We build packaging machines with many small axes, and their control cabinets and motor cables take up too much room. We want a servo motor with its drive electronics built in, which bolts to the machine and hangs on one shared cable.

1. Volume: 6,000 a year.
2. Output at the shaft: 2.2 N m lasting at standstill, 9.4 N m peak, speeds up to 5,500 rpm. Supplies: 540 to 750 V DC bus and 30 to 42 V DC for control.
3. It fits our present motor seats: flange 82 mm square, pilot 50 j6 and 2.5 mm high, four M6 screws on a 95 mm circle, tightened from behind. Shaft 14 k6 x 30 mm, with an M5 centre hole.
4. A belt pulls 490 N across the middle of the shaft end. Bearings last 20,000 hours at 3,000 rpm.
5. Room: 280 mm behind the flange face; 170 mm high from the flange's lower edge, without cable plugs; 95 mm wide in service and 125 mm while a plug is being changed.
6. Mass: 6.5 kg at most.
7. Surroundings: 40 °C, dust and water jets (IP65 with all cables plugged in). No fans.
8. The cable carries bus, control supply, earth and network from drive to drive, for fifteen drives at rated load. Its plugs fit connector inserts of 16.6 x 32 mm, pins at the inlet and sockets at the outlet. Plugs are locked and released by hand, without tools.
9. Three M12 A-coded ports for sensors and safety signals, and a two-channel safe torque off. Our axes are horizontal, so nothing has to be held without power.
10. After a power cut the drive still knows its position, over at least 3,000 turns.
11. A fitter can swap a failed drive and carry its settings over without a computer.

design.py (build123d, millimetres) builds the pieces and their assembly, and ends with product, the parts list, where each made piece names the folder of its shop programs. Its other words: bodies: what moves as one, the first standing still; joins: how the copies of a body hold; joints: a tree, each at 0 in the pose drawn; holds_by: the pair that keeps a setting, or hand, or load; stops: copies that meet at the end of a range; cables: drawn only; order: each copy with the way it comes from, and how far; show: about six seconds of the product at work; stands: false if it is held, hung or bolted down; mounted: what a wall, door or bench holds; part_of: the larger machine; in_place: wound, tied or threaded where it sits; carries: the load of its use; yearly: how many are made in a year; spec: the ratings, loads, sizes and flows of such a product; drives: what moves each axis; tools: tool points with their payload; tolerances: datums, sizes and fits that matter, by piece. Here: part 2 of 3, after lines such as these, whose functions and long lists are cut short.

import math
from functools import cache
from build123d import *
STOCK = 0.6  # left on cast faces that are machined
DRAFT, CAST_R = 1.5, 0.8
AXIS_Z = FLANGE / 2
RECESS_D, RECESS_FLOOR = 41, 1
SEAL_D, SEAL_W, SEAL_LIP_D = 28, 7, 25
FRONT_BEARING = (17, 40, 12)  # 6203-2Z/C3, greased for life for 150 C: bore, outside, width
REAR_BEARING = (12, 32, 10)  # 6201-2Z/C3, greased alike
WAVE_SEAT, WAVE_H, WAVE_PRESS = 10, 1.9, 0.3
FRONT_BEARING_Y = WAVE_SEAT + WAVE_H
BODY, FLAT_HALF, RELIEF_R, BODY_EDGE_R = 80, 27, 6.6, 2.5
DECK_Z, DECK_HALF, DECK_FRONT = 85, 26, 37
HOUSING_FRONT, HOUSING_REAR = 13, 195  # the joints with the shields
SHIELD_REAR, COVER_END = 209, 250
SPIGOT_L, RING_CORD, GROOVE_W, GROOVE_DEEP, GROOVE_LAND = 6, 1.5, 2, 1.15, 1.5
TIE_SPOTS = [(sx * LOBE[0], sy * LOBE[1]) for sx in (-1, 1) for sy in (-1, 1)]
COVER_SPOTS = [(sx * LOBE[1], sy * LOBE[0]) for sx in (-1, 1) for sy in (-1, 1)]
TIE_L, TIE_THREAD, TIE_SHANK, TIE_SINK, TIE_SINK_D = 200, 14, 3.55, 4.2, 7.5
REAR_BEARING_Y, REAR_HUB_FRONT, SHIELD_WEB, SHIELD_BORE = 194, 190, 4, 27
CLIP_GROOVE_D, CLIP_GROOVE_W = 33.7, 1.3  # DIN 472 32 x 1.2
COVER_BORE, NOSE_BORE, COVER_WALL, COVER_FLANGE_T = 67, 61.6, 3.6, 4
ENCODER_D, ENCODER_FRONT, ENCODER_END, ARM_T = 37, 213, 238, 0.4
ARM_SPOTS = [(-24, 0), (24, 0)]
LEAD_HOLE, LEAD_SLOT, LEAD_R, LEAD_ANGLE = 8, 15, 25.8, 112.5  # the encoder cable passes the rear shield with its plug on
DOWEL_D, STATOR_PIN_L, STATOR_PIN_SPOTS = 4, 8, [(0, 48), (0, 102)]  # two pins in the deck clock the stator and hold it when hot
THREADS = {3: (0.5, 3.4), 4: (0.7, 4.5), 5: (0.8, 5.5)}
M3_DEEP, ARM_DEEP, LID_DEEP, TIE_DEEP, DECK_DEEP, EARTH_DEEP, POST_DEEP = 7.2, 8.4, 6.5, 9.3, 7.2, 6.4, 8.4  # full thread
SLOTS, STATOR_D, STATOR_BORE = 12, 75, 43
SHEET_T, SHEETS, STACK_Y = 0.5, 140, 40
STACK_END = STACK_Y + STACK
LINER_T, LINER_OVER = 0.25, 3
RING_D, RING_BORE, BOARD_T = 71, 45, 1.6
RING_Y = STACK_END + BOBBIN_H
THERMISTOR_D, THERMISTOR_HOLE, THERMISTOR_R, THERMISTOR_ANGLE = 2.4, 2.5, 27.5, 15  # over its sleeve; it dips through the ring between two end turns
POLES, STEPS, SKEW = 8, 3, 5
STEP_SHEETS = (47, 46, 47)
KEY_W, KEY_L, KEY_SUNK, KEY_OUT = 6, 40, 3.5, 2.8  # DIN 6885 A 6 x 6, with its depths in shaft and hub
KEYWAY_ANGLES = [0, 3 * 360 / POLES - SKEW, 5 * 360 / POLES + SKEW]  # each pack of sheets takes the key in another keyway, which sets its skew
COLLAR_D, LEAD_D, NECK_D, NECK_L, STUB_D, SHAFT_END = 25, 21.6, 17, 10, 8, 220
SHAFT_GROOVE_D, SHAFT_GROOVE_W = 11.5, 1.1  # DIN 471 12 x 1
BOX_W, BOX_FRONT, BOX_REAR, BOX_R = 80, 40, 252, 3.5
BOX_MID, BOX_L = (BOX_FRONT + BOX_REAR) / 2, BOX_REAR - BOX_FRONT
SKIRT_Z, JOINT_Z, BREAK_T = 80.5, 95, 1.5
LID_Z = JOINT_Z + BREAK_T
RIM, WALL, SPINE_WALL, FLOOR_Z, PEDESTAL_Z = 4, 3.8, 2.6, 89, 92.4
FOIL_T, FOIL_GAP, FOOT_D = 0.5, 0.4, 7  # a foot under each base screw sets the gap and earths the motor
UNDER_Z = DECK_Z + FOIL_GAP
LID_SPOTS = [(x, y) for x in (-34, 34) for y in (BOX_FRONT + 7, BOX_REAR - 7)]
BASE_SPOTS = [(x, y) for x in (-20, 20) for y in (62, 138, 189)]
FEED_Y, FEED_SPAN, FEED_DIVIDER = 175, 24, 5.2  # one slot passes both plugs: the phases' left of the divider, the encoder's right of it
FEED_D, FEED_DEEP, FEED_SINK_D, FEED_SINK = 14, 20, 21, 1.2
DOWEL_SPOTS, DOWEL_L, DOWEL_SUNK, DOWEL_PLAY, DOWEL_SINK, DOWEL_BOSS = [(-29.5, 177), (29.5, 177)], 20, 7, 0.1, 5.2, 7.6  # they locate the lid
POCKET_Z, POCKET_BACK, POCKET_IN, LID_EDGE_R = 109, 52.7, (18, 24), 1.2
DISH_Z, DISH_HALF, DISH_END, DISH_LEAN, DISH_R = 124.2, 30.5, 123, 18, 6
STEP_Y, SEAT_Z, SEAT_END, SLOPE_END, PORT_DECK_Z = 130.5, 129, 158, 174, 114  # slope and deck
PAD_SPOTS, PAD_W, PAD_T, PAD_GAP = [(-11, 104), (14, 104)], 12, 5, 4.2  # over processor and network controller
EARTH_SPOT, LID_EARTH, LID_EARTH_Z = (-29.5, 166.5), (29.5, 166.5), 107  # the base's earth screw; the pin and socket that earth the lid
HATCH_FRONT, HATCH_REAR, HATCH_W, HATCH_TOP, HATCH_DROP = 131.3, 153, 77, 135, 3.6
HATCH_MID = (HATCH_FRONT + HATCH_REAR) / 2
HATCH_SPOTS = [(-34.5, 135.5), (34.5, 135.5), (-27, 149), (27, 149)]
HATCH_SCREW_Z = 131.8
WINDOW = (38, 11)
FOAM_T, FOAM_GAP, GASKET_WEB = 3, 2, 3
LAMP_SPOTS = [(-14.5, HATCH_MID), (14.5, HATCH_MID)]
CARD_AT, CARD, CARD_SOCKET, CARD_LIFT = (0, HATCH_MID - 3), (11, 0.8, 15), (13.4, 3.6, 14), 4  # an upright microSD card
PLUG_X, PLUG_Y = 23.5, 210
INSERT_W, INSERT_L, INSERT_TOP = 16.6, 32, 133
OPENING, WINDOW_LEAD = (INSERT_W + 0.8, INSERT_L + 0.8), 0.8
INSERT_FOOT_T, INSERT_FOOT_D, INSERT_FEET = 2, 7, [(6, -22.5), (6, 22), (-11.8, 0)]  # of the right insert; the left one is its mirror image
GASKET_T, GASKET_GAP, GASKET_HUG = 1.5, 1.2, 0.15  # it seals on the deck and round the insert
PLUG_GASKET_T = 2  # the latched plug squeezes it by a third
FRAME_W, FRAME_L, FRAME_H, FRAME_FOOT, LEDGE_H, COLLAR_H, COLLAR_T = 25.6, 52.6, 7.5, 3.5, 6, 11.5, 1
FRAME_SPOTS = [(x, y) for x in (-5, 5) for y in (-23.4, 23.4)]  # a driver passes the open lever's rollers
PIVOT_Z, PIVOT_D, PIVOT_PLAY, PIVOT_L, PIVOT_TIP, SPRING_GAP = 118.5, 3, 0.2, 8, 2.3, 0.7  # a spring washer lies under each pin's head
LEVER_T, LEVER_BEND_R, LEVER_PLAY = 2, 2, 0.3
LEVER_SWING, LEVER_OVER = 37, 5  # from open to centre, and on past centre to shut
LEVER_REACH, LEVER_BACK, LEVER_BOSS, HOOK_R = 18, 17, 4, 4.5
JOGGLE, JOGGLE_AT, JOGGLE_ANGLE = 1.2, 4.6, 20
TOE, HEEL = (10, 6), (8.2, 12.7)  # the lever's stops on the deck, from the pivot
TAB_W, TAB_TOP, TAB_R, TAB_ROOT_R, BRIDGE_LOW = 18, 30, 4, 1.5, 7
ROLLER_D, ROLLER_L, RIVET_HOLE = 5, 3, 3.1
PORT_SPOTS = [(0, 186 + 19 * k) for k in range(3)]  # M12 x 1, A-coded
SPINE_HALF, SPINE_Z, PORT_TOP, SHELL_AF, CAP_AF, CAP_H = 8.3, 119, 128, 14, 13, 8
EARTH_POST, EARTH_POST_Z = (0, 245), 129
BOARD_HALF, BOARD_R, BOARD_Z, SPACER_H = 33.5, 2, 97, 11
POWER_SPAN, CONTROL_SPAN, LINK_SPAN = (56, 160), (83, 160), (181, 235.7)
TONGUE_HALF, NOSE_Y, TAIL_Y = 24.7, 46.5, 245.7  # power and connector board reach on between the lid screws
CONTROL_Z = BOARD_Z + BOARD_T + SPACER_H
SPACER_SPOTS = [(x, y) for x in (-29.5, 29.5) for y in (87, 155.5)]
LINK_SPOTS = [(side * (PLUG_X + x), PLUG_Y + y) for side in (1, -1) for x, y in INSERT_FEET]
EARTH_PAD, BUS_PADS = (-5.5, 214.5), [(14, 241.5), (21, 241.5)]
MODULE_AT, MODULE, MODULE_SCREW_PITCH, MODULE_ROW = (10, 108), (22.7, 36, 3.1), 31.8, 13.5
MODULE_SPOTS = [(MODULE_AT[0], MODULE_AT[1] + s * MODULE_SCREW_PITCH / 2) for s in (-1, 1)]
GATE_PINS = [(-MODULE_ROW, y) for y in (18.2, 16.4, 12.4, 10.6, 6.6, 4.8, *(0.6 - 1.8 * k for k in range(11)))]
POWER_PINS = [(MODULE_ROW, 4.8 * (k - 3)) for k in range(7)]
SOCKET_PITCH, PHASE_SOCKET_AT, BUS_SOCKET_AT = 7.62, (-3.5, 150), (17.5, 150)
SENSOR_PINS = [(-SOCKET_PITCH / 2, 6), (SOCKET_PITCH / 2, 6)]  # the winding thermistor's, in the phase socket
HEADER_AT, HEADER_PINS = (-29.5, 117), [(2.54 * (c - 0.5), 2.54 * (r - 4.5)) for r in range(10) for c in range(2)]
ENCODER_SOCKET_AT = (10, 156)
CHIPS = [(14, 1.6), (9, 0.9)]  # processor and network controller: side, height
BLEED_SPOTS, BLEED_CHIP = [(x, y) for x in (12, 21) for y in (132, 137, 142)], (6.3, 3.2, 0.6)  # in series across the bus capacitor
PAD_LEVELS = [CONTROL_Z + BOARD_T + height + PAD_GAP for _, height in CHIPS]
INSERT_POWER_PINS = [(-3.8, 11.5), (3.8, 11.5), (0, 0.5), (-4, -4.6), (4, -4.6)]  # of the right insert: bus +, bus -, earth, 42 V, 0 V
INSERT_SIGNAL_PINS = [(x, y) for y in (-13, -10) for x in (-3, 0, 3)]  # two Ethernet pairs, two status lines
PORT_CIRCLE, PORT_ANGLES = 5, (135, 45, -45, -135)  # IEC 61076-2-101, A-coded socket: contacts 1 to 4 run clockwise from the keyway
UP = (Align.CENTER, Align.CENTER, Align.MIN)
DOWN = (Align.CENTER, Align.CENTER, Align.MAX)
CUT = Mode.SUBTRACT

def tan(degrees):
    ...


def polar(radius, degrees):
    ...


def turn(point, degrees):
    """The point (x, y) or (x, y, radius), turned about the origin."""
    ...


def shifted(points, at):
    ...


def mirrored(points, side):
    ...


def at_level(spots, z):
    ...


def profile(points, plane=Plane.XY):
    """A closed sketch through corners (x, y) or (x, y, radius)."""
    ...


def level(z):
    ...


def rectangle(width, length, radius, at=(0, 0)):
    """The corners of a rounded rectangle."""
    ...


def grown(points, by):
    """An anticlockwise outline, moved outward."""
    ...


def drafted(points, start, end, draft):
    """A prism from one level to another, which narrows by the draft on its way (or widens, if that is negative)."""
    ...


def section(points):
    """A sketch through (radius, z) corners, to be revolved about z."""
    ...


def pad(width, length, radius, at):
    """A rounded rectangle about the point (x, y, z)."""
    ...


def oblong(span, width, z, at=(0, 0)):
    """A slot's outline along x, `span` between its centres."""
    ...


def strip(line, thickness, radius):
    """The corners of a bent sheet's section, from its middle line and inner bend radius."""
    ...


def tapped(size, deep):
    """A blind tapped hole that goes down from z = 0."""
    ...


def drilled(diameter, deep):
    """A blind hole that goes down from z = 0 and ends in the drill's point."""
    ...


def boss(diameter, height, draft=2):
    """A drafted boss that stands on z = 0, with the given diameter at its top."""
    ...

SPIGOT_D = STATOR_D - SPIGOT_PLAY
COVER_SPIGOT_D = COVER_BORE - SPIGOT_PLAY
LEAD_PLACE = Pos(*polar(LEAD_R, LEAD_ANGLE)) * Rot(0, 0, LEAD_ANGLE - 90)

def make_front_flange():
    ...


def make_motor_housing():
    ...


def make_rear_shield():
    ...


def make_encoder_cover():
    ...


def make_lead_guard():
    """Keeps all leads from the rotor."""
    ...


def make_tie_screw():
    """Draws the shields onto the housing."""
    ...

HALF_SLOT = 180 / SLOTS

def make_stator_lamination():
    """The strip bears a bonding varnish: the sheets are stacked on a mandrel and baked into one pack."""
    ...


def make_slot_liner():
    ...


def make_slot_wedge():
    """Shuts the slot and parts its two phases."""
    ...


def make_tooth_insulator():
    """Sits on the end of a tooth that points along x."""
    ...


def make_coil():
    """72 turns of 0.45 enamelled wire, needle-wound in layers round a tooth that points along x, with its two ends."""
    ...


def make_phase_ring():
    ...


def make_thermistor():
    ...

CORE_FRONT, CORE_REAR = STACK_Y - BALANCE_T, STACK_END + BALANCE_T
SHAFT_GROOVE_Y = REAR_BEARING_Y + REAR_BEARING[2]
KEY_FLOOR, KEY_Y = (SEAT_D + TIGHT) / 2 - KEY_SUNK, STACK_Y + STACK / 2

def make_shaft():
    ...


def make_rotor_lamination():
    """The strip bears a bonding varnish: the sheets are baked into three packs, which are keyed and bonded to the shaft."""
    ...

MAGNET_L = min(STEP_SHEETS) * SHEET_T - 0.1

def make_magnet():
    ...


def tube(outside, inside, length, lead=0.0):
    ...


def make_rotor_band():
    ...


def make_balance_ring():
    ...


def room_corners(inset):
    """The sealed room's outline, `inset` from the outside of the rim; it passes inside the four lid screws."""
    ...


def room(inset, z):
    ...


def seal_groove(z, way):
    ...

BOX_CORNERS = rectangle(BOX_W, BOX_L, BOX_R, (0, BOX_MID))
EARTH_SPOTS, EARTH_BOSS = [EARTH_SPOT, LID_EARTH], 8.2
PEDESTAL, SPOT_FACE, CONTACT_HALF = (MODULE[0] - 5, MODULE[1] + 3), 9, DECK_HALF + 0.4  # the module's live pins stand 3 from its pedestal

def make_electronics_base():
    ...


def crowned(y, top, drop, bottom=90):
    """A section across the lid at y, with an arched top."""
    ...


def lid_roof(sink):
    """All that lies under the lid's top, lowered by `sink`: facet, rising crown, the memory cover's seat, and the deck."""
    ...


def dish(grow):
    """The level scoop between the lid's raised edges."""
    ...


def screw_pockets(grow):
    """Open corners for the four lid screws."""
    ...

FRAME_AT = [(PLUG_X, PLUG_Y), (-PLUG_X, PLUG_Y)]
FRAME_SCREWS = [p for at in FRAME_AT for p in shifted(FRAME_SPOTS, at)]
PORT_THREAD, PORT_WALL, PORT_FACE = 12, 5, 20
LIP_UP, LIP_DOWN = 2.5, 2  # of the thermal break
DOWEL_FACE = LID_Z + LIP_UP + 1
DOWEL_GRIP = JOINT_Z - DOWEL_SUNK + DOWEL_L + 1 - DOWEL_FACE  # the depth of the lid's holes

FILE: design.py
@cache
def lid_casting():
    low = LID_Z - STOCK
    spine = (PORT_SPOTS[0][1] - SPINE_HALF - 1, BOX_REAR - 1)
    with BuildPart() as hollow:
        add(drafted(room_corners(RIM), low, low + 42, DRAFT))
        add(lid_roof(WALL), mode=Mode.INTERSECT)
        add(dish(WALL), mode=CUT)
        add(screw_pockets(WALL), mode=CUT)
        add(drafted(rectangle(2 * (SPINE_HALF - SPINE_WALL) + 1, spine[1] - spine[0] - 6.5, 5.5, (0, sum(spine) / 2 - 0.7)), PORT_DECK_Z - WALL - 1, SPINE_Z - PORT_WALL, 5))
        # bosses under blind threads, and pedestals that reach down to the thermal pads
        for spots, z in ((HATCH_SPOTS, SEAT_Z), (FRAME_SCREWS, PORT_DECK_Z)):
            for x, y in spots:
                reach = 10 if abs(x) > 28 else 0  # the outer ones run into the wall
                add(drafted(rectangle(6.2 + reach, 6.2, 3, (x + math.copysign(reach / 2, x), y)), z - 10.2, z + 1, -3.2), mode=CUT)
        for at, z in zip(PAD_SPOTS, PAD_LEVELS):
            add(drafted(rectangle(PAD_W + 1, PAD_W + 1, 2, at), z, DISH_Z, -5), mode=CUT)
        for (x, y), width, z in ((LID_EARTH, EARTH_BOSS, LID_EARTH_Z - STOCK), *[(at, DOWEL_BOSS, DOWEL_FACE) for at in DOWEL_SPOTS]):
            add(drafted(rectangle(width + 10, width, width / 2 - 0.1, (x + math.copysign(5, x), y)), z, SEAT_Z, -2), mode=CUT)
    with BuildPart() as casting:
        add(drafted(BOX_CORNERS, low, low + 45, DRAFT))
        add(lid_roof(0), mode=Mode.INTERSECT)
        walls = casting.faces().filter_by(lambda f: abs(f.normal_at().Z) < 0.1 and f.bounding_box().min.Z < LID_Z)
        fillet(walls.edges().filter_by(lambda e: e.bounding_box().min.Z > LID_Z), LID_EDGE_R)
        add(dish(0), mode=CUT)
        add(screw_pockets(0), mode=CUT)
        add(drafted(rectangle(2 * SPINE_HALF + 0.4, spine[1] - spine[0], SPINE_HALF - 0.5, (0, sum(spine) / 2)), PORT_DECK_Z, SPINE_Z + STOCK, 2.2))
        with Locations((*EARTH_POST, SPINE_Z)):
            add(boss(10, EARTH_POST_Z + STOCK - SPINE_Z, 2))
        add(hollow.part, mode=CUT)
        with Locations(*at_level(LID_SPOTS, low)):
            Cone(2.55, 1.9, POCKET_Z - low, align=UP, mode=CUT)
        with Locations((*EARTH_POST, EARTH_POST_Z + STOCK)):
            Cone(1.35, 1.95, 10.5, align=DOWN, mode=CUT)
        with Locations((*LID_EARTH, LID_EARTH_Z - STOCK), *at_level(DOWEL_SPOTS, DOWEL_FACE)):
            Cone(1.5, 1.1, 7.5, align=UP, mode=CUT)
    return casting.part


def make_lid():
    with BuildPart() as lid:
        add(lid_casting())
        with Locations((0, BOX_MID, LID_Z)):
            Box(BOX_W + 2, BOX_L + 2, 1, align=DOWN, mode=CUT)
        add(seal_groove(LID_Z, 1), mode=CUT)
        with Locations(*at_level(LID_SPOTS, POCKET_Z)):
            Cylinder(THREADS[5][1] / 2, POCKET_Z - LID_Z, align=DOWN, mode=CUT)
        with Locations((*EARTH_POST, EARTH_POST_Z)):
            Cylinder(7, 1, align=UP, mode=CUT)
            add(tapped(5, POST_DEEP), mode=CUT)
        with Locations(Location((*LID_EARTH, LID_EARTH_Z), (180, 0, 0))):
            Cylinder(SPOT_FACE / 2, 1, align=UP, mode=CUT)
            add(tapped(4, EARTH_DEEP), mode=CUT)
        with Locations(*[Location((*at, DOWEL_FACE), (180, 0, 0)) for at in DOWEL_SPOTS]):
            add(drilled(DOWEL_D + DOWEL_PLAY, DOWEL_GRIP), mode=CUT)
            Cone(0, DOWEL_SINK / 2, DOWEL_SINK / 2, align=DOWN, mode=CUT)
        with BuildSketch(level(SPINE_Z)):
            with Locations(PORT_SPOTS[1]):
                SlotCenterToCenter(PORT_SPOTS[2][1] - PORT_SPOTS[0][1], PORT_FACE, rotation=90)
        extrude(amount=1, mode=CUT)
        with Locations(*at_level(PORT_SPOTS, SPINE_Z)):
            Cylinder(PORT_THREAD / 2, 10, align=DOWN, mode=CUT)
        with Locations(*at_level(HATCH_SPOTS, SEAT_Z), *at_level(FRAME_SCREWS, PORT_DECK_Z)):
            add(tapped(3, LID_DEEP), mode=CUT)
        extrude(pad(*WINDOW, 3, (0, HATCH_MID, SEAT_Z)), -WALL - 1, mode=CUT)
        for x, y in FRAME_AT:
            extrude(pad(*OPENING, 3, (x, y, PORT_DECK_Z)), -WALL - 1, mode=CUT)
            add(drafted(grown(rectangle(*OPENING, 3, (x, y)), WINDOW_LEAD), PORT_DECK_Z - WALL, PORT_DECK_Z - WALL + WINDOW_LEAD, 45), mode=CUT)
    return lid.part


def make_thermal_break():
    """Keeps the hot base from the lid; its lip holds it in place."""
    lip = RIM + 0.45
    with BuildPart() as frame:
        extrude(pad(BOX_W - 0.3, BOX_L - 0.3, BOX_R, (0, BOX_MID, JOINT_Z)), BREAK_T)
        add(drafted(room_corners(lip), LID_Z, LID_Z + LIP_UP, 2))
        add(drafted(room_corners(lip), JOINT_Z, JOINT_Z - LIP_DOWN, 3))
        add(drafted(room_corners(lip + 1.3), JOINT_Z, LID_Z + LIP_UP, -1), mode=CUT)
        add(drafted(room_corners(lip + 1.3), JOINT_Z, JOINT_Z - LIP_DOWN, -1), mode=CUT)
        with Locations(*at_level(LID_SPOTS, JOINT_Z)):
            Cylinder(THREADS[5][1] / 2, BREAK_T, align=UP, mode=CUT)
    return frame.part


def cord_ring(outline, cord):
    path = outline.wire()
    with BuildPart() as seal:
        with BuildSketch(Plane(path @ 0, z_dir=path % 0)):
            Circle(cord / 2)
        sweep(path=path)
    return seal.part


def make_housing_seal():
    """A round cord, moulded to the groove's outline."""
    return cord_ring(room(RIM / 2, 0), RING_CORD)


SLEEVE_COLLAR, SLEEVE_DROP, SLEEVE_RISE, SLEEVE_WALL, FEED_CORD = 16, 13.8, 6.5, 1.35, 2


def make_feed_sleeve():
    """Lines the leads' way from motor to base, parts the phases from the encoder cable, and dowels the two housings."""
    width, collar = FEED_D - 0.12, FEED_SINK + FOIL_GAP - 0.15
    outline, bore = rectangle(FEED_SPAN + width, width, width / 2 - 0.1), width - 2 * SLEEVE_WALL
    ends = [(-(FEED_SPAN + bore) / 2, FEED_DIVIDER - 0.6), ((FEED_SPAN + bore) / 2, FEED_DIVIDER + 0.6)]
    with BuildPart() as sleeve:
        add(drafted(outline, 0, -SLEEVE_DROP, 0.7))
        add(drafted(outline, 0, SLEEVE_RISE, 0.7))
        chamfer(sleeve.edges().group_by(Axis.Z)[0] + sleeve.edges().group_by(Axis.Z)[-1], 0.3)
        extrude(oblong(FEED_SPAN, SLEEVE_COLLAR, 0), collar)
        for end, wall in ends:
            way = [(end, bore / 2, bore / 2 - 0.1), (end, -bore / 2, bore / 2 - 0.1), (wall, -bore / 2, 0.8), (wall, bore / 2, 0.8)][::1 if end < 0 else -1]
            for z in (-SLEEVE_DROP, SLEEVE_RISE):
                add(drafted(way, 0, z, -0.6), mode=CUT)
    return sleeve.part


def cut_sheet(thickness, outside, *openings):
    with BuildPart() as sheet:
        with BuildSketch():
            add(profile(outside))
            for corners in openings:
                add(profile(corners), mode=CUT)
        extrude(amount=thickness)
    return sheet.part


FOIL_CORNERS, FOIL_SLOT = rectangle(2 * DECK_HALF, HOUSING_REAR - BOX_FRONT - 1, 2, (0, (BOX_FRONT + 1 + HOUSING_REAR) / 2)), FEED_SINK_D + 0.5
FOIL_HOLE = FOOT_D + 0.6
PAD_CORNERS = rectangle(PAD_W, PAD_W, 1)
PLATE_CORNERS, PLATE_T = rectangle(36, 70, 2), 0.2


def make_heat_foil():
    with BuildPart() as foil:
        with BuildSketch():
            add(profile(FOIL_CORNERS))
            with Locations((0, FEED_Y)):
                SlotCenterToCenter(FEED_SPAN, FOIL_SLOT, mode=CUT)
            with Locations(*BASE_SPOTS):
                Circle(FOIL_HOLE / 2, mode=CUT)
        extrude(amount=FOIL_T)
    return foil.part


def gasket_corners(width, length):
    return rectangle(width + 2 * GASKET_WEB, length + 2 * GASKET_WEB, 3), rectangle(width, length, 3)


def make_memory_gasket():
    return cut_sheet(FOAM_T, *gasket_corners(*WINDOW))


FRAME_GASKET_CORNERS = gasket_corners(*OPENING)[0], grown(rectangle(INSERT_W, INSERT_L, 3), -GASKET_HUG)
PLUG_GASKET_CORNERS = [grown(rectangle(*OPENING, 3), COLLAR_T + web) for web in (GASKET_WEB, 0)]


def make_frame_gasket():
    return cut_sheet(GASKET_T, *FRAME_GASKET_CORNERS)


def make_plug_gasket():
    return cut_sheet(PLUG_GASKET_T, *PLUG_GASKET_CORNERS)


def make_thermal_pad():
    return cut_sheet(PAD_T, PAD_CORNERS)


def make_rating_plate():
    """It also warns that the bus takes 5 s to discharge."""
    return cut_sheet(PLATE_T, PLATE_CORNERS)


def make_memory_cover():
    """Built where it stands, over the address switches and the memory card."""
    with BuildPart() as cover:
        add(drafted(rectangle(HATCH_W, HATCH_REAR - HATCH_FRONT, 3, (0, HATCH_MID)), SEAT_Z, SEAT_Z + 8, 2))
        extrude(crowned(HATCH_FRONT - 1, HATCH_TOP, HATCH_DROP), 30, dir=(0, 1, 0), mode=Mode.INTERSECT)
        fillet(cover.faces().sort_by(Axis.Z)[-1].edges(), 0.6)
        with Locations(*at_level(HATCH_SPOTS, HATCH_SCREW_Z)):
            Cone(3.1, 3.3, 4, align=UP, mode=CUT)
            Cone(1.8, 1.7, HATCH_SCREW_Z - SEAT_Z, align=DOWN, mode=CUT)
        # the gasket's seat, and the cores
        add(drafted(grown(rectangle(*WINDOW, 0.1, (0, HATCH_MID)), GASKET_WEB + 0.3), SEAT_Z, SEAT_Z + FOAM_GAP, 3), mode=CUT)
        add(drafted(grown(rectangle(*WINDOW, 2, (0, HATCH_MID)), 0.3), SEAT_Z, SEAT_Z + 3, 3), mode=CUT)
        for side in (-1, 1):
            add(drafted(rectangle(5.4, 11, 1.2, (side * 27, HATCH_MID - 3.4)), SEAT_Z, SEAT_Z + 1.8, 3), mode=CUT)
        with Locations(*at_level(LAMP_SPOTS, SEAT_Z)):
            Cylinder(1.5, 8, align=UP, mode=CUT)
        with Locations(*at_level(LAMP_SPOTS, LAMP_Z)):
            Cone(2.6, 2.7, 2, align=UP, mode=CUT)
    return cover.part


LAMP_Z = HATCH_TOP - 0.8


CHANNEL_L, CHANNEL_DRAFT = OPENING[1] + 2 * GASKET_WEB + 0.6, 7  # the gasket lies in it
ARM_IN = FRAME_L / 2 + LEVER_PLAY
PIVOT_HEAD = ARM_IN + LEVER_T + SPRING_GAP
PIVOT_DEEP = FRAME_L / 2 - PIVOT_HEAD + PIVOT_L - (PIVOT_D - PIVOT_TIP) / 2 * tan(31)  # the pin's tip stops on the hole's cone


@cache
def connector_frame_casting():
    """Stands on the deck round a hybrid insert; its ledge bears the plug's gasket, and its end blocks the lever."""
    ledge = OPENING[1] / 2 + COLLAR_T + GASKET_WEB + 0.2
    with BuildPart() as frame:
        add(drafted(rectangle(FRAME_W, FRAME_L, 1.5), 0, FRAME_FOOT, DRAFT))
        add(drafted(rectangle(FRAME_W - 0.3, 2 * ledge + 1, 1.5), FRAME_FOOT, LEDGE_H, DRAFT))
        for side in (-1, 1):
            add(drafted(rectangle(2 * FRAME_SPOTS[-1][0] + 6.6, FRAME_L / 2 - ledge, 1, (0, side * (FRAME_L / 2 + ledge - 0.2) / 2)), FRAME_FOOT, FRAME_H, DRAFT))
        add(drafted(grown(rectangle(*OPENING, 3), COLLAR_T), LEDGE_H, COLLAR_H, 1))
        add(drafted(rectangle(*OPENING, 3), COLLAR_H, 0, -1), mode=CUT)
        add(drafted(rectangle(2 * FRAME_W, CHANNEL_L + 0.2, 0), 0, GASKET_GAP, CHANNEL_DRAFT), mode=CUT)
        with Locations(*FRAME_SPOTS):
            Cone(1.9, 1.7, FRAME_H, align=UP, mode=CUT)
    return frame.part


def make_connector_frame():
    with BuildPart() as frame:
        add(connector_frame_casting())
        for side in (-1, 1):
            with Locations(Plane((0, side * FRAME_L / 2, PIVOT_Z - PORT_DECK_Z), z_dir=(0, side, 0))):
                add(drilled(PIVOT_D, PIVOT_DEEP), mode=CUT)
    return frame.part


def lever_line():
    """The lever's middle line, seen along its bends: x outward from the pivot, y along the pivot."""
    near, back = ARM_IN + LEVER_T / 2, LEVER_BACK - LEVER_T / 2
    side = [(-TOE[0] - 1, near), (JOGGLE_AT, near), (JOGGLE_AT + JOGGLE / tan(JOGGLE_ANGLE), near + JOGGLE), (back, near + JOGGLE)]
    return side + [(x, -y) for x, y in side[::-1]]


def lever_arm():
    """An arm's outline about its pivot, with the lever at centre. The heel meets the deck when it is open, the toe when it is shut."""
    drop, top, elbow = PIVOT_Z - PORT_DECK_Z, LEVER_REACH + HOOK_R, 11
    toe = [turn((-x, -drop, radius), -LEVER_OVER) for x, radius in zip(TOE, (1.2, 0))]
    heel = [turn((x, -drop, radius), LEVER_SWING) for x, radius in zip(HEEL, (2, 1))]
    return [*toe, (LEVER_BOSS * tan(LEVER_SWING / 2), -LEVER_BOSS, 3.9), *heel, (heel[1][0], BRIDGE_LOW), (LEVER_BACK + 1, BRIDGE_LOW), (LEVER_BACK + 1, LEVER_REACH), (elbow, LEVER_REACH, 1),
            (elbow, top, 3), (-HOOK_R, top, HOOK_R - 0.1), (-HOOK_R, LEVER_REACH - HOOK_R, HOOK_R - 0.1), (3.5, LEVER_REACH - HOOK_R, 2), (3.5, 7, 3), (-LEVER_BOSS - 0.33, 5, 1.5)]


def make_locking_lever():
    with BuildPart() as lever:
        extrude(profile(strip(lever_line(), LEVER_T, LEVER_BEND_R)), TAB_TOP, both=True)
        extrude(profile(lever_arm(), Plane.XZ), FRAME_L, both=True, mode=Mode.INTERSECT)
        tab = [(TAB_W, LEVER_REACH - 1), (TAB_W, LEVER_REACH), (TAB_W / 2, LEVER_REACH, TAB_ROOT_R), (TAB_W / 2, TAB_TOP, TAB_R)]
        extrude(profile(tab + [(-y, *rest) for y, *rest in tab[::-1]], Plane.YZ.offset(LEVER_BACK - LEVER_T)), LEVER_T, dir=(1, 0, 0))
        with BuildSketch(Plane.XZ):
            Circle((PIVOT_D + PIVOT_PLAY) / 2)
            with Locations((0, LEVER_REACH)):
                Circle(RIVET_HOLE / 2)
        extrude(amount=FRAME_L, both=True, mode=CUT)
    return lever.part


# ---------------------------------------------------------------- boards


def socket_pins(ways):
    return [(SOCKET_PITCH * (k - (ways - 1) / 2), 0) for k in range(ways)]


def board_corners(span, tongue=None):
    """A board's outline; `tongue` is the y to which its narrow end reaches."""
    side = [(BOARD_HALF, y) for y in span]
    if tongue:
        side = [(TONGUE_HALF, tongue), (TONGUE_HALF, span[0]), *side] if tongue < span[0] else [*side, (TONGUE_HALF, span[1]), (TONGUE_HALF, tongue)]
    return [(x, y, BOARD_R) for x, y in side + mirrored(side, -1)[::-1]]


def board(corners, holes):
    with BuildPart() as plate:
        with BuildSketch():
            add(profile(corners))
            for spots, diameter in holes:
                with Locations(*spots):
                    Circle(diameter / 2, mode=CUT)
        extrude(amount=BOARD_T)
    return plate.part


ACCESS_D, MOUNT_HOLE, GATE_HOLE, POWER_HOLE, PIN_HOLE, INSERT_HOLE, LEAD_HOLES = 7, 3.2, 0.8, 1.4, 1, 1.9, (1.7, 2.1)  # the last: bus leads, earth lead
POWER_CORNERS, CONTROL_CORNERS, LINK_CORNERS = board_corners(POWER_SPAN, NOSE_Y), board_corners(CONTROL_SPAN), board_corners(LINK_SPAN, TAIL_Y)
PORT_PINS = [*[polar(PORT_CIRCLE / 2, a) for a in PORT_ANGLES], (0, 0)]
SIDES = (1, -1)  # the right insert takes the cable from the supply, the left one passes it on


def make_power_board():
    sockets = shifted(socket_pins(3), PHASE_SOCKET_AT) + shifted(socket_pins(2), BUS_SOCKET_AT)
    return board(POWER_CORNERS, [(SPACER_SPOTS, MOUNT_HOLE), (MODULE_SPOTS, ACCESS_D), (shifted(GATE_PINS, MODULE_AT), GATE_HOLE), (shifted(POWER_PINS, MODULE_AT) + sockets, POWER_HOLE),
                                 (shifted(HEADER_PINS, HEADER_AT) + shifted(SENSOR_PINS, PHASE_SOCKET_AT), PIN_HOLE)])


def make_control_board():
    return board(CONTROL_CORNERS, [(SPACER_SPOTS, MOUNT_HOLE), (shifted(HEADER_PINS, HEADER_AT), PIN_HOLE)])

def make_connector_board():
    inserts = [(shifted(mirrored(pins, side), at), hole) for side, at in zip(SIDES, FRAME_AT) for pins, hole in ((INSERT_POWER_PINS, INSERT_HOLE), (INSERT_SIGNAL_PINS, PIN_HOLE))]
    return board(LINK_CORNERS, [(LINK_SPOTS, MOUNT_HOLE), *inserts, *[(shifted(PORT_PINS, at), PIN_HOLE) for at in PORT_SPOTS], *zip((BUS_PADS, [EARTH_PAD]), LEAD_HOLES)])


INSULATOR_T, INSULATOR_HALF, INSULATOR_NOTCH = 0.5, 25.5, 9
INSULATOR_CORNERS = [(x, y, 2) for x, y in (
    (-INSULATOR_HALF, CONTROL_SPAN[0]), (INSULATOR_HALF, CONTROL_SPAN[0]), (INSULATOR_HALF, CONTROL_SPAN[0] + INSULATOR_NOTCH), (BOARD_HALF, CONTROL_SPAN[0] + INSULATOR_NOTCH),
    (BOARD_HALF, CONTROL_SPAN[1] - INSULATOR_NOTCH), (INSULATOR_HALF, CONTROL_SPAN[1] - INSULATOR_NOTCH), (INSULATOR_HALF, CONTROL_SPAN[1]), (-INSULATOR_HALF, CONTROL_SPAN[1]))]


def make_insulating_sheet():
    return cut_sheet(INSULATOR_T, INSULATOR_CORNERS)


# ---------------------------------------------------------------- bought parts


def screw(size, length, head_d, head_h, key, dome=0.0):
    with BuildPart() as part:
        crown = [(head_d / 2, head_h - 0.1 * size), (head_d / 2 - 0.1 * size, head_h)] if not dome else [(head_d / 2, head_h * (1 - dome), 0.3 * size), (head_d * 0.26, head_h)]
        revolve(section([(0, -length), (0.38 * size, -length), (size / 2, 0.12 * size - length), (size / 2, 0), (head_d / 2, 0), *crown, (0, head_h)]), Axis.Z)
        with BuildSketch(level(head_h)):
            if key:
                RegularPolygon(key / 2, 6, major_radius=False)
            else:
                Rectangle(size, 0.25 * size)
                Rectangle(0.25 * size, size)
        extrude(amount=-0.55 * head_h, mode=CUT)
    return part.part


def make_cap_screw(length):
    """ISO 4762, M4."""
    return screw(4, length, 7, 4, 3)


def make_pan_screw(length):
    """ISO 7045, M3."""
    return screw(3, length, 5.6, 2.4, 0, 0.5)


def make_dowel(length):
    """ISO 2338."""
    with BuildPart() as dowel:
        Cylinder(DOWEL_D / 2, length, align=UP)
        chamfer(dowel.edges().filter_by(GeomType.CIRCLE), 0.4)
    return dowel.part


def make_rotor_key():
    with BuildPart() as key:
        with BuildSketch():
            SlotOverall(KEY_L, KEY_W)
        extrude(amount=KEY_W)
        chamfer(key.edges().group_by(Axis.Z)[0] + key.edges().group_by(Axis.Z)[-1], 0.3)
    return key.part


def make_lid_screw():
    """ISO 7380, M5 x 25."""
    return screw(5, 25, 9.5, 2.75, 3, 0.7)


def make_earth_screw():
    """ISO 4017, M5 x 8."""
    with BuildPart() as bolt:
        with BuildSketch():
            RegularPolygon(4, 6, major_radius=False)
        extrude(amount=3.5)
        Cylinder(2.5, 8, align=DOWN)
    return bolt.part


def make_bearing_inner(size):
    bore, outside, width = size
    return tube(bore + 0.32 * (outside - bore), bore, width, 0.5)


def make_bearing_outer(size):
    bore, outside, width = size
    inner, outer, lip = (bore + 0.32 * (outside - bore)) / 2 + 0.1, outside / 2, outside / 2 - 0.16 * (outside - bore)
    with BuildPart() as ring:
        revolve(section([(inner, 0.3), (lip, 0.3), (lip, 0), (outer, 0, 0.3), (outer, width, 0.3), (lip, width), (lip, width - 0.3), (inner, width - 0.3)]), Axis.Z)
    return ring.part


def make_o_ring(bore, cord):
    with BuildPart() as ring:
        Torus((bore + cord) / 2, cord / 2)
    return ring.part


def make_shaft_seal():
    r, h, w = FRONT_BEARING[0] / 2, (SEAL_D - FRONT_BEARING[0]) / 2, SEAL_W
    ring = [(0.93, 0), (1, 0.1), (1, 0.9), (0.93, 1), (0.76, 1), (0.72, 0.95), (0.72, 0.28)]
    lip = [(0.3, 0.28), (0.25, 0.42), (0.3, 0.56), (0.4, 0.62), (0.4, 0.72), (0.36, 0.88), (0.3, 0.95), (0.23, 0.95), (0, 0.72), (0.16, 0.28), (0, 0.1), (0, 0.04), (0.25, 0.1), (0.36, 0.1), (0.4, 0)]
    with BuildPart() as seal:
        revolve(section([*[(r + a * h, b * w) for a, b in ring], *[(r + a * w, b * w) for a, b in lip]]), Axis.Z)
    return seal.part


def make_wave_washer():
    """Free, it stands 3.55 high; it is drawn a little into the bearing that it presses."""
    thickness = 0.5
    wave = (WAVE_H + WAVE_PRESS - thickness) / 2
    edges = [Edge.make_spline([(*polar(d / 2, a), wave + polar(wave, 3 * a)[0]) for a in range(0, 360, 10)], periodic=True) for d in (33.2, 39.6)]
    with BuildPart() as washer:
        extrude(Face.make_surface_from_curves(*edges), amount=thickness, dir=(0, 0, 1))
    return washer.part


def make_bore_circlip():
    outer, lug, wide, hole, gap = CLIP_GROOVE_D / 2, 5.4, 3.2, 2.5, 6.6
    reach, across = outer - lug + hole, gap / 2 + hole
    angle = math.asin(across / reach)
    with BuildPart() as ring:
        with BuildSketch():
            Circle(outer + wide)
            with Locations((0, -0.2 * wide)):
                Circle(outer - 0.8 * wide, mode=CUT)
            with Locations(Rot(0, 0, math.degrees(angle)) * Pos(-gap / 4, -outer)):
                Rectangle(2 * hole + gap / 2, 2 * lug)
            mirror(about=Plane.YZ)
            Circle(outer, mode=Mode.INTERSECT)
            Rectangle(gap, 2 * outer, align=(Align.CENTER, Align.MAX), mode=CUT)
            with Locations(*[(side * across, -reach * math.cos(angle)) for side in (-1, 1)]):
                Circle(hole / 2, mode=CUT)
        extrude(amount=1.2)
    return ring.part


def make_shaft_circlip():
    inner, lug, wide, hole, gap = SHAFT_GROOVE_D / 2, 3.3, 1.8, 1.7, 3.3
    across = gap / 2 + hole
    with BuildPart() as ring:
        with BuildSketch():
            with Locations((0, 0.2 * wide)):
                Circle(inner + 0.8 * wide)
            with Locations((-across, -0.6 * inner), (across, -0.6 * inner)):
                Rectangle(2 * hole, inner + lug, align=(Align.CENTER, Align.MAX))
            Circle(inner + lug, mode=Mode.INTERSECT)
            Circle(inner, mode=CUT)
            Rectangle(gap, inner + 2 * lug, align=(Align.CENTER, Align.MAX), mode=CUT)
            with Locations(*[(side * across, -math.sqrt((inner + lug - hole) ** 2 - across**2)) for side in (-1, 1)]):
                Circle(hole / 2, mode=CUT)
        extrude(amount=1)
    return ring.part


HUB_D, HUB_END = 13, SHAFT_END + 4


def make_encoder():
    """The encoder's body with its spring torque arm."""
    with BuildPart() as body:
        revolve(section([(HUB_D / 2 + 0.05, ENCODER_FRONT), (ENCODER_D / 2, ENCODER_FRONT), (ENCODER_D / 2, ENCODER_END, 1.5), (4.5, ENCODER_END), (4.5, HUB_END + 0.1), (HUB_D / 2 + 0.05, HUB_END + 0.1)]), Axis.Z)
        for x, y in ARM_SPOTS:
            side = math.copysign(1, x)
            line = [(side * 16, ENCODER_FRONT + 0.1), (side * 19.5, ENCODER_FRONT + 0.1), (side * 19.5, SHIELD_REAR + ARM_T / 2), (x + side * 4, SHIELD_REAR + ARM_T / 2)]
            extrude(section(strip(line, ARM_T, 0.4)), 5, both=True)
        with Locations(*at_level(ARM_SPOTS, SHIELD_REAR)):
            Cylinder(1.6, ARM_T, align=UP, mode=CUT)
        with Locations((0, ENCODER_D / 2, ENCODER_END - 7)):
            Box(11, 11, 6)  # its plug
    return body.part


def make_encoder_hub():
    with BuildPart() as hub:
        revolve(section([(STUB_D / 2 + 0.4, SHIELD_REAR + 1), (HUB_D / 2, SHIELD_REAR + 1), (HUB_D / 2, HUB_END), (2.2, HUB_END), (2.2, SHAFT_END), (STUB_D / 2 + 0.01, SHAFT_END), (STUB_D / 2 + 0.01, SHIELD_REAR + 1.4)]), Axis.Z)
    return hub.part


def make_lead_grommet():
    """It is slit, and closes round the cable."""
    span = LEAD_SLOT - LEAD_HOLE
    with BuildPart() as grommet:
        extrude(oblong(span, LEAD_HOLE + 1, 0), 1)
        extrude(oblong(span, LEAD_HOLE + 0.24, 0), 0.2 - SHIELD_WEB)
        extrude(oblong(span, LEAD_HOLE - 0.6, 0), -SHIELD_WEB - 1)
        Cylinder(2, 3 * SHIELD_WEB, mode=CUT)
    return grommet.part


def make_power_module():
    width, length, height = MODULE
    with BuildPart() as module:
        extrude(pad(width, length, 1, (0, 0, 0)), height)
        with Locations((0, MODULE_SCREW_PITCH / 2), (0, -MODULE_SCREW_PITCH / 2)):
            Cylinder(1.65, height, align=UP, mode=CUT)
        for pins, wide in ((GATE_PINS, 0.5), (POWER_PINS, 1.1)):
            for x, y in pins:
                with Locations((x - math.copysign(1.3, x), y, height - 1)):
                    Box(3.1, wide, 0.5)
                with Locations((x, y, height - 1)):
                    Box(0.5, wide, BOARD_Z + BOARD_T + 1.2 - PEDESTAL_Z - height + 1, align=UP)
    return module.part


def make_socket(ways, signals=()):
    """A shrouded board socket that opens toward +y, keyed by its cut corner."""
    width = SOCKET_PITCH * (ways - 1) + 7.6
    with BuildPart() as socket:
        with Locations((0, 4, 0)):
            Box(width, 12, 8.6, align=UP)
        extrude(plug_section(ways, 10), 8, dir=(0, -1, 0), mode=CUT)
        with Locations(*socket_pins(ways)):
            Cylinder(0.6, 3, align=DOWN)
        for at in signals:
            with Locations(at):
                Cylinder(0.4, 3, align=DOWN)
    return socket.part


def plug_section(ways, y, grow=0.0):
    half = (SOCKET_PITCH * (ways - 1) + 5.6) / 2 + grow
    return profile([(-half, 1 - grow), (half, 1 - grow), (half, 5.6), (half - 2, 7.6 + grow), (-half, 7.6 + grow)], Plane.XZ.offset(-y))


def make_plug(ways):
    with BuildPart() as plug:
        extrude(plug_section(ways, 2, 0.01), 14, dir=(0, 1, 0))
    return plug.part


def make_signal_socket():
    """An eight-way side-entry socket with its plug, which points to +y."""
    with BuildPart() as socket:
        Box(13.3, 5, 4.25, align=UP)
        with Locations((0, 3.5, 0.5)):
            Box(11.3, 2, 3.4, align=UP)
    return socket.part


def make_stacking_header():
    with BuildPart() as header:
        Box(5, 25.4, 2.5, align=UP)
        with Locations(*at_level(HEADER_PINS, -3)):
            Box(0.64, 0.64, 11.5, align=UP)
    return header.part


def make_stacking_socket():
    """Hangs under the control board."""
    with BuildPart() as socket:
        Box(5, 25.4, SPACER_H - 2.5, align=DOWN)
        with Locations(*at_level(HEADER_PINS, 2.5 - SPACER_H)):
            Box(0.7, 0.7, 6.5, align=UP, mode=CUT)
        with Locations(*HEADER_PINS):
            Box(0.3, 0.6, 3, align=UP)
    return socket.part


def make_chip(size, height):
    with BuildPart() as chip:
        Box(size, size, height, align=UP)
    return chip.part


def make_bleed_resistor():
    with BuildPart() as resistor:
        Box(*BLEED_CHIP, align=UP)
    return resistor.part


def make_card_socket():
    with BuildPart() as socket:
        Box(*CARD_SOCKET, align=UP)
        with Locations((0, 0, CARD_LIFT)):
            Box(CARD[0] + 0.1, CARD[1] - 0.02, CARD[2], align=UP, mode=CUT)  # its contacts grip the card
    return socket.part


def make_memory_card():
    with BuildPart() as card:
        Box(*CARD, align=UP)
    return card.part


def make_spacer():
    with BuildPart() as spacer:
        with BuildSketch():
            RegularPolygon(2.75, 6, major_radius=False, rotation=30)
        extrude(amount=SPACER_H)
        Cylinder(1.5, 6, align=DOWN)
        with Locations((0, 0, SPACER_H)):
            Cylinder(1.5, 7.5, align=DOWN, mode=CUT)
    return spacer.part


BOARD_TOP = BOARD_Z + BOARD_T


def make_hybrid_insert(side):
    """Five power contacts and a screened chamber for the network; its three feet are screwed through the board into the base.
    The right one has pins in wells too narrow for a finger, the left one sockets; earth makes first."""
    height, recess = INSERT_TOP - BOARD_TOP, 1.5
    power, signals, feet = [mirrored(points, side) for points in (INSERT_POWER_PINS, INSERT_SIGNAL_PINS, INSERT_FEET)]
    with BuildPart() as insert:
        extrude(pad(INSERT_W, INSERT_L, 3, (0, 0, 0)), height)
        chamfer(insert.edges().group_by(Axis.Z)[-1], 0.5)
        with BuildSketch():  # feet
            for x, y in feet:
                SlotCenterPoint((0.75 * x, 0.75 * y), (x, y), INSERT_FOOT_D)
            with Locations(*feet):
                Circle(MOUNT_HOLE / 2, mode=CUT)
        extrude(amount=INSERT_FOOT_T)
        extrude(pad(INSERT_W - 2.4, 22.6, 1.8, (0, 3.5, height)), -recess, mode=CUT)
        extrude(pad(INSERT_W - 4, 6, 1.2, (0, -11.5, height)), -9, mode=CUT)
        for (x, y), well, sunk in zip(power, (5.4, 5.4, 5.4, 4.6, 4.6), (7, 7, 3, 7, 7)):  # contacts
            with Locations((x, y, height - recess)):
                Cylinder((well if side > 0 else 2.4) / 2, 15, align=DOWN, mode=CUT)
            with Locations((x, y, -3)):
                Cylinder(0.8, 3 + (height - recess - sunk if side > 0 else 1), align=UP)
        with Locations(*at_level(signals, -3)):
            Cylinder(0.4, height, align=UP)
    return insert.part


def make_port_contacts():
    """The board half of an M12 socket."""
    height = PORT_TOP - 0.5 - BOARD_TOP
    with BuildPart() as carrier:
        Cylinder(4.1, height, align=UP)
        chamfer(carrier.edges().sort_by(Axis.Z)[-1], 0.5)
        with Locations((0, 4.1, height)):
            Box(1.5, 1.6, 8, align=DOWN, mode=CUT)
        with Locations(*at_level(PORT_PINS, height)):
            Cylinder(0.6, 8, align=DOWN, mode=CUT)
        with Locations(*PORT_PINS):
            Cylinder(0.4, 3, align=DOWN)
    return carrier.part


def make_port_shell():
    """A hexagon all the way up, for a socket spanner."""
    height, bore = PORT_TOP - SPINE_Z, 4.45
    with BuildPart() as shell:
        with BuildSketch(level(-PORT_WALL)):
            RegularPolygon(SHELL_AF / 2, 6, major_radius=False)
        extrude(amount=height + PORT_WALL)
        revolve(section([(bore, 0.8 - PORT_WALL), (bore + 0.8, -PORT_WALL), (PORT_THREAD / 2, -PORT_WALL), (PORT_THREAD / 2, 0), (7.7, 0), (7.7, height - 0.6), (6.9, height), (6, height), (6, 1), (bore, 1)]),
                Axis.Z, mode=Mode.INTERSECT)
    return shell.part


def make_port_cap():
    with BuildPart() as cap:
        with BuildSketch():
            RegularPolygon(CAP_AF / 2, 6, major_radius=False, rotation=30)
        extrude(amount=CAP_H)
        revolve(section([(0, 0), (8, 0), (8, CAP_H - 1.4), (CAP_AF / 2 - 0.5, CAP_H), (0, CAP_H)]), Axis.Z, mode=Mode.INTERSECT)
        Cylinder(7.4, 1.2, align=UP)
        Cylinder(6, 6, align=DOWN)
        Cylinder(4.4, 6, align=DOWN, mode=CUT)
    return cap.part


def make_light_pipe():
    with BuildPart() as pipe:
        with BuildSketch(Plane.XZ):
            with BuildLine():
                TangentArc((0, 2), (2.5, 0), tangent=(1, 0))
                Polyline((2.5, 0), (1.47, 0), (1.47, -2.2), (1.4, -2.6), (1.4, CONTROL_Z + BOARD_T + 2 - LAMP_Z), (0, CONTROL_Z + BOARD_T + 2 - LAMP_Z), (0, 2))
            make_face()
        revolve(axis=Axis.Z)
    return pipe.part


def make_pivot_pin():
    """Grooved pin ISO 8746, 3 x 8."""
    with BuildPart() as pin:
        with BuildSketch(Plane.XZ):
            with BuildLine():
                TangentArc((0, 1.8), (2.6, 0), tangent=(1, 0))
                Polyline((2.6, 0), (1.52, 0), (1.52, 0.9 - PIVOT_L), (PIVOT_TIP / 2, -PIVOT_L), (0, -PIVOT_L), (0, 1.8))
            make_face()
        revolve(axis=Axis.Z)
    return pin.part


def make_roller_rivet():
    """Semi-tubular, 3 x 7, as set: its rolled end shows outside the lever."""
    grip = ROLLER_L + LEVER_T
    with BuildPart() as rivet:
        revolve(section([(0, 0.9), (1.4, 0.8), (2.75, 0.25), (2.75, 0), (1.5, 0), (1.5, -grip), (2.25, -grip), (2.25, -grip - 0.7, 0.45), (1.05, -grip - 0.7, 0.6), (1.05, -grip + 0.5), (0, -grip + 1)]), Axis.Z)
    return rivet.part


def make_ring_terminal():
    with BuildPart() as terminal:
        with BuildSketch():
            Circle(4)
            with Locations((0, 3.5)):
                Rectangle(2.8, 7)
            Circle(2.15, mode=CUT)
        extrude(amount=TERMINAL_T)
        with BuildSketch(Plane.XZ.offset(-6.2)):
            with Locations((0, 1.65)):
                Circle(1.65)
        extrude(amount=-8)
    return terminal.part


TERMINAL_T, LOCK_T = 0.75, 0.5  # the lock washers are drawn pressed flat
CONTACT_D, CONTACT_L, CONTACT_HEX, STUD_L = 4, 8, (7, 2.5), 5
CONTACT_SOCKET_H = LID_EARTH_Z - CONTACT_HEX[1] - 0.5 - PEDESTAL_Z


def hexagon_stud(height):
    with BuildPart() as stud:
        with BuildSketch():
            RegularPolygon(CONTACT_HEX[0] / 2, 6, major_radius=False, rotation=30)
        extrude(amount=height)
        Cylinder(2, STUD_L, align=DOWN)
    return stud.part


def make_earth_pin():
    """Its sprung lamellae are drawn at the socket's bore."""
    with BuildPart() as pin:
        add(hexagon_stud(CONTACT_HEX[1]))
        Cylinder(CONTACT_D / 2, CONTACT_HEX[1] + CONTACT_L, align=UP)
        chamfer(pin.edges().sort_by(Axis.Z)[-1], 0.8)
    return pin.part


def make_earth_socket():
    with BuildPart() as socket:
        add(hexagon_stud(CONTACT_SOCKET_H))
        with Locations((0, 0, CONTACT_SOCKET_H)):
            Cylinder(CONTACT_D / 2, CONTACT_L, align=DOWN, mode=CUT)
            Cone(0, CONTACT_D / 2 + 0.6, CONTACT_D / 2 + 0.6, align=DOWN, mode=CUT)
    return socket.part


# ---------------------------------------------------------------- assembly

MOTOR = Plane((0, 0, AXIS_Z), x_dir=(-1, 0, 0), z_dir=(0, 1, 0)).location
FLIP = Rot(180, 0, 0)
SHEET_TURNS = [KEYWAY_ANGLES[k] for k, count in zip((1, 0, 2), STEP_SHEETS) for _ in range(count)]
STEP_START = [sum(STEP_SHEETS[:k]) for k in range(STEPS)]
MAGNET_PLACES = [(STACK_Y + (STEP_START[k] + STEP_SHEETS[k] / 2) * SHEET_T - MAGNET_L / 2, SKEW * (k - 1) + 360 / POLES * p) for k in range(STEPS) for p in range(POLES)]
TEETH = [360 / SLOTS * k for k in range(SLOTS)]
FRAMES = [Pos(PLUG_X, PLUG_Y, PORT_DECK_Z), Pos(-PLUG_X, PLUG_Y, PORT_DECK_Z) * Rot(0, 0, 180)]
PIVOTS = [frame * Pos(0, 0, PIVOT_Z - PORT_DECK_Z) for frame in FRAMES]
LEVERS = [pivot * Rot(0, LEVER_SWING, 0) for pivot in PIVOTS]
EARTH_SEAT = Pos(*EARTH_SPOT, PEDESTAL_Z)
ENDS = [Rot(-90, 0, 0), Rot(90, 0, 0)]  # z toward either end of a connector


def on_axis(y, angle=0):
    return MOTOR * Pos(0, 0, y) * Rot(0, 0, angle)


if __name__ == "__main__":
    stator_sheet, rotor_sheet, liner, bobbin, coil, magnet = make_stator_lamination(), make_rotor_lamination(), make_slot_liner(), make_tooth_insulator(), make_coil(), make_magnet()
    balance_ring, housing_seal, frame, frame_gasket, lever = make_balance_ring(), make_housing_seal(), make_connector_frame(), make_frame_gasket(), make_locking_lever()
    tie, short_screw, lid_screw, spacer = make_tie_screw(), make_cap_screw(10), make_lid_screw(), make_spacer()
    pan_screw, insert_screw, frame_screw = [make_pan_screw(length) for length in (8, 10, 12)]
    spigot_ring, thermal_pad, wedge, plug_gasket = make_o_ring(SPIGOT_D - 2 * GROOVE_DEEP, RING_CORD), make_thermal_pad(), make_slot_wedge(), make_plug_gasket()
    contacts, shell, cap, pipe = make_port_contacts(), make_port_shell(), make_port_cap(), make_light_pipe()
    pivot_pin, roller, rivet = make_pivot_pin(), tube(ROLLER_D, 3.1, ROLLER_L), make_roller_rivet()
    stator_pin, dowel, pivot_washer = make_dowel(STATOR_PIN_L), make_dowel(DOWEL_L), tube(7, 3.2, LOCK_T)
    groove_mid, bleed_resistor = GROOVE_LAND + GROOVE_W / 2, make_bleed_resistor()
    assembly = Compound(children=[
        MOTOR * make_motor_housing(),  # Motor housing-1
        MOTOR * make_front_flange(),  # Front flange-1
        MOTOR * make_rear_shield(),  # Rear shield-1
        MOTOR * make_encoder_cover(),  # Encoder cover-1
        *[on_axis(STACK_Y + k * SHEET_T) * stator_sheet for k in range(SHEETS)],  # Stator lamination
        *[Pos(x, y, DECK_Z - STATOR_PIN_L) * stator_pin for x, y in STATOR_PIN_SPOTS],  # Stator pin
        *[on_axis(STACK_Y - LINER_OVER, a + HALF_SLOT) * liner for a in TEETH],  # Slot liner
        *[on_axis(y, a) * end * bobbin for y, end in ((STACK_Y, FLIP), (STACK_END, Rot())) for a in TEETH],  # Tooth insulator
        *[on_axis(STACK_Y, a) * coil for a in TEETH],  # Stator coil
        *[on_axis(STACK_Y - LINER_OVER, a + HALF_SLOT) * wedge for a in TEETH],  # Slot wedge
        on_axis(RING_Y) * make_phase_ring(),  # Phase ring-1
        on_axis(RING_Y + BOARD_T, THERMISTOR_ANGLE) * Pos(THERMISTOR_R, 0, 0) * make_thermistor(),  # Winding thermistor-1
        MOTOR * make_lead_guard(),  # Lead guard-1
        MOTOR * make_shaft(),  # Shaft-1
        MOTOR * Plane((KEY_FLOOR, 0, KEY_Y), x_dir=(0, 0, 1), z_dir=(1, 0, 0)).location * make_rotor_key(),  # Rotor key-1
        *[on_axis(STACK_Y + k * SHEET_T, a) * rotor_sheet for k, a in enumerate(SHEET_TURNS)],  # Rotor lamination
        *[on_axis(y) * balance_ring for y in (CORE_FRONT, STACK_END)],  # Balance ring
        *[on_axis(y, a) * magnet for y, a in MAGNET_PLACES],  # Magnet
        on_axis(STACK_Y) * make_rotor_band(),  # Rotor band-1
        on_axis(FRONT_BEARING_Y) * make_bearing_inner(FRONT_BEARING),  # Front bearing inner ring-1
        on_axis(FRONT_BEARING_Y) * make_bearing_outer(FRONT_BEARING),  # Front bearing outer ring-1
        on_axis(REAR_BEARING_Y) * make_bearing_inner(REAR_BEARING),  # Rear bearing inner ring-1
        on_axis(REAR_BEARING_Y) * make_bearing_outer(REAR_BEARING),  # Rear bearing outer ring-1
        on_axis(WAVE_SEAT) * make_wave_washer(),  # Wave washer-1
        on_axis(REAR_BEARING_Y - 1.2) * make_bore_circlip(),  # Bore circlip-1
        on_axis(SHAFT_GROOVE_Y) * make_shaft_circlip(),  # Shaft circlip-1
        on_axis(RECESS_FLOOR + 0.3) * make_shaft_seal(),  # Shaft seal-1
        *[on_axis(y) * spigot_ring for y in (HOUSING_FRONT + groove_mid, HOUSING_REAR - groove_mid)],  # Shield O-ring
        on_axis(SHIELD_REAR + groove_mid) * make_o_ring(COVER_SPIGOT_D - 2 * GROOVE_DEEP, RING_CORD),  # Cover O-ring-1
        *[MOTOR * Pos(x, y, SHIELD_REAR - TIE_SINK) * tie for x, y in TIE_SPOTS],  # Tie screw
        on_axis(SHIELD_REAR) * LEAD_PLACE * make_lead_grommet(),  # Lead grommet-1
        MOTOR * make_encoder(),  # Encoder-1
        MOTOR * make_encoder_hub(),  # Encoder hub-1
        on_axis(HUB_END) * short_screw,  # Hub screw-1
        *[MOTOR * Pos(x, y, SHIELD_REAR + ARM_T) * pan_screw for x, y in ARM_SPOTS],  # Torque arm screw
        *[MOTOR * Pos(x, y, SHIELD_REAR + COVER_FLANGE_T) * short_screw for x, y in COVER_SPOTS],  # Cover screw
        Plane((BODY / 2, 110, AXIS_Z), x_dir=(0, 0, 1), z_dir=(1, 0, 0)).location * make_rating_plate(),  # Rating plate-1
        Pos(0, 0, DECK_Z) * make_heat_foil(),  # Heat foil-1
        Pos(0, FEED_Y, DECK_Z - FEED_SINK) * make_feed_sleeve(),  # Feed-through sleeve-1
        Pos(0, FEED_Y, (DECK_Z - FEED_SINK + UNDER_Z) / 2) * cord_ring(oblong(FEED_SPAN, SLEEVE_COLLAR + FEED_CORD, 0), FEED_CORD),  # Feed-through O-ring-1
        Location() * make_electronics_base(),  # Electronics base-1
        *[Pos(x, y, FLOOR_Z) * short_screw for x, y in BASE_SPOTS],  # Base screw
        *[Pos(x, y, JOINT_Z - DOWEL_SUNK) * dowel for x, y in DOWEL_SPOTS],  # Lid dowel
        Pos(*MODULE_AT, PEDESTAL_Z) * make_power_module(),  # Power module-1
        *[Pos(x, y, PEDESTAL_Z + MODULE[2]) * pan_screw for x, y in MODULE_SPOTS],  # Module screw
        Pos(0, 0, BOARD_Z) * make_power_board(),  # Power board-1
        Pos(*PHASE_SOCKET_AT, BOARD_TOP) * make_socket(3, SENSOR_PINS),  # Phase socket-1
        Pos(*PHASE_SOCKET_AT, BOARD_TOP) * make_plug(3),  # Phase plug-1
        Pos(*BUS_SOCKET_AT, BOARD_TOP) * make_socket(2),  # Bus socket-1
        Pos(*BUS_SOCKET_AT, BOARD_TOP) * make_plug(2),  # Bus plug-1
        Pos(*HEADER_AT, BOARD_TOP) * make_stacking_header(),  # Stacking header-1
        *[Pos(x, y, BOARD_TOP) * bleed_resistor for x, y in BLEED_SPOTS],  # Bleed resistor
        *[Pos(x, y, BOARD_TOP) * spacer for x, y in SPACER_SPOTS],  # Spacer
        Pos(0, 0, CONTROL_Z) * make_control_board(),  # Control board-1
        Pos(*HEADER_AT, CONTROL_Z) * make_stacking_socket(),  # Stacking socket-1
        Pos(0, 0, CONTROL_Z - INSULATOR_T) * make_insulating_sheet(),  # Insulating sheet-1
        Pos(*PAD_SPOTS[0], CONTROL_Z + BOARD_T) * make_chip(*CHIPS[0]),  # Processor-1
        Pos(*PAD_SPOTS[1], CONTROL_Z + BOARD_T) * make_chip(*CHIPS[1]),  # Network controller-1
        *[Pos(x, y, z - PAD_T) * thermal_pad for (x, y), z in zip(PAD_SPOTS, PAD_LEVELS)],  # Thermal pad
        Pos(*ENCODER_SOCKET_AT, CONTROL_Z + BOARD_T) * make_signal_socket(),  # Encoder socket-1
        Pos(*CARD_AT, CONTROL_Z + BOARD_T) * make_card_socket(),  # Card socket-1
        Pos(*CARD_AT, CONTROL_Z + BOARD_T + CARD_LIFT) * make_memory_card(),  # Memory card-1
        Pos(0, 0, BOARD_Z) * make_connector_board(),  # Connector board-1
        *[Pos(x, y, CONTROL_Z + BOARD_T) * pan_screw for x, y in SPACER_SPOTS],  # Board screw
        Pos(*FRAME_AT[0], BOARD_TOP) * make_hybrid_insert(SIDES[0]),  # Pin insert-1
        Pos(*FRAME_AT[1], BOARD_TOP) * make_hybrid_insert(SIDES[1]),  # Socket insert-1
        *[Pos(x, y, BOARD_TOP + INSERT_FOOT_T) * insert_screw for x, y in LINK_SPOTS],  # Insert screw
        *[Pos(x, y, BOARD_TOP) * contacts for x, y in PORT_SPOTS],  # Port contacts
        EARTH_SEAT * Rot(0, 0, -45) * make_ring_terminal(),  # Earth terminal-1
        EARTH_SEAT * Pos(0, 0, TERMINAL_T) * tube(9, 4.3, LOCK_T),  # Inner lock washer-1
        EARTH_SEAT * Pos(0, 0, TERMINAL_T + LOCK_T) * make_cap_screw(6),  # Inner earth screw-1
        Pos(*LID_EARTH, PEDESTAL_Z) * make_earth_socket(),  # Earth socket-1
        Pos(*LID_EARTH, LID_EARTH_Z) * FLIP * make_earth_pin(),  # Earth pin-1
        *[Pos(0, 0, z) * housing_seal for z in (JOINT_Z - GROOVE_DEEP + RING_CORD / 2, LID_Z + GROOVE_DEEP - RING_CORD / 2)],  # Housing seal
        Location() * make_thermal_break(),  # Thermal break-1
        Location() * make_lid(),  # Lid-1
        *[Pos(x, y, POCKET_Z) * lid_screw for x, y in LID_SPOTS],  # Lid screw
        Pos(0, HATCH_MID, SEAT_Z) * make_memory_gasket(),  # Memory gasket-1
        Location() * make_memory_cover(),  # Memory cover-1
        *[Pos(x, y, LAMP_Z) * pipe for x, y in LAMP_SPOTS],  # Light pipe
        *[Pos(x, y, HATCH_SCREW_Z) * pan_screw for x, y in HATCH_SPOTS],  # Memory cover screw
        *[place * frame_gasket for place in FRAMES],  # Frame gasket
        *[place * frame for place in FRAMES],  # Connector frame

        *[place * Pos(0, 0, LEDGE_H) * plug_gasket for place in FRAMES],  # Plug gasket
        *[Pos(x, y, PORT_DECK_Z + FRAME_H) * frame_screw for x, y in FRAME_SCREWS],  # Frame screw
        *[place * lever for place in LEVERS],  # Locking lever
        *[place * end * Pos(0, 0, PIVOT_HEAD) * pivot_pin for place in PIVOTS for end in ENDS],  # Pivot pin
        *[place * end * Pos(0, 0, ARM_IN + LEVER_T) * pivot_washer for place in PIVOTS for end in ENDS],  # Pivot washer
        *[place * Pos(0, 0, LEVER_REACH) * end * Pos(0, 0, ARM_IN - ROLLER_L) * roller for place in LEVERS for end in ENDS],  # Latch roller
        *[place * Pos(0, 0, LEVER_REACH) * end * Pos(0, 0, ARM_IN - ROLLER_L) * FLIP * rivet for place in LEVERS for end in ENDS],  # Roller rivet
        *[Pos(x, y, SPINE_Z) * shell for x, y in PORT_SPOTS],  # Port shell
        *[Pos(x, y, PORT_TOP) * cap for x, y in PORT_SPOTS],  # Port cap
        Pos(*EARTH_POST, EARTH_POST_Z) * tube(10, 5.3, 1),  # Earth washer-1
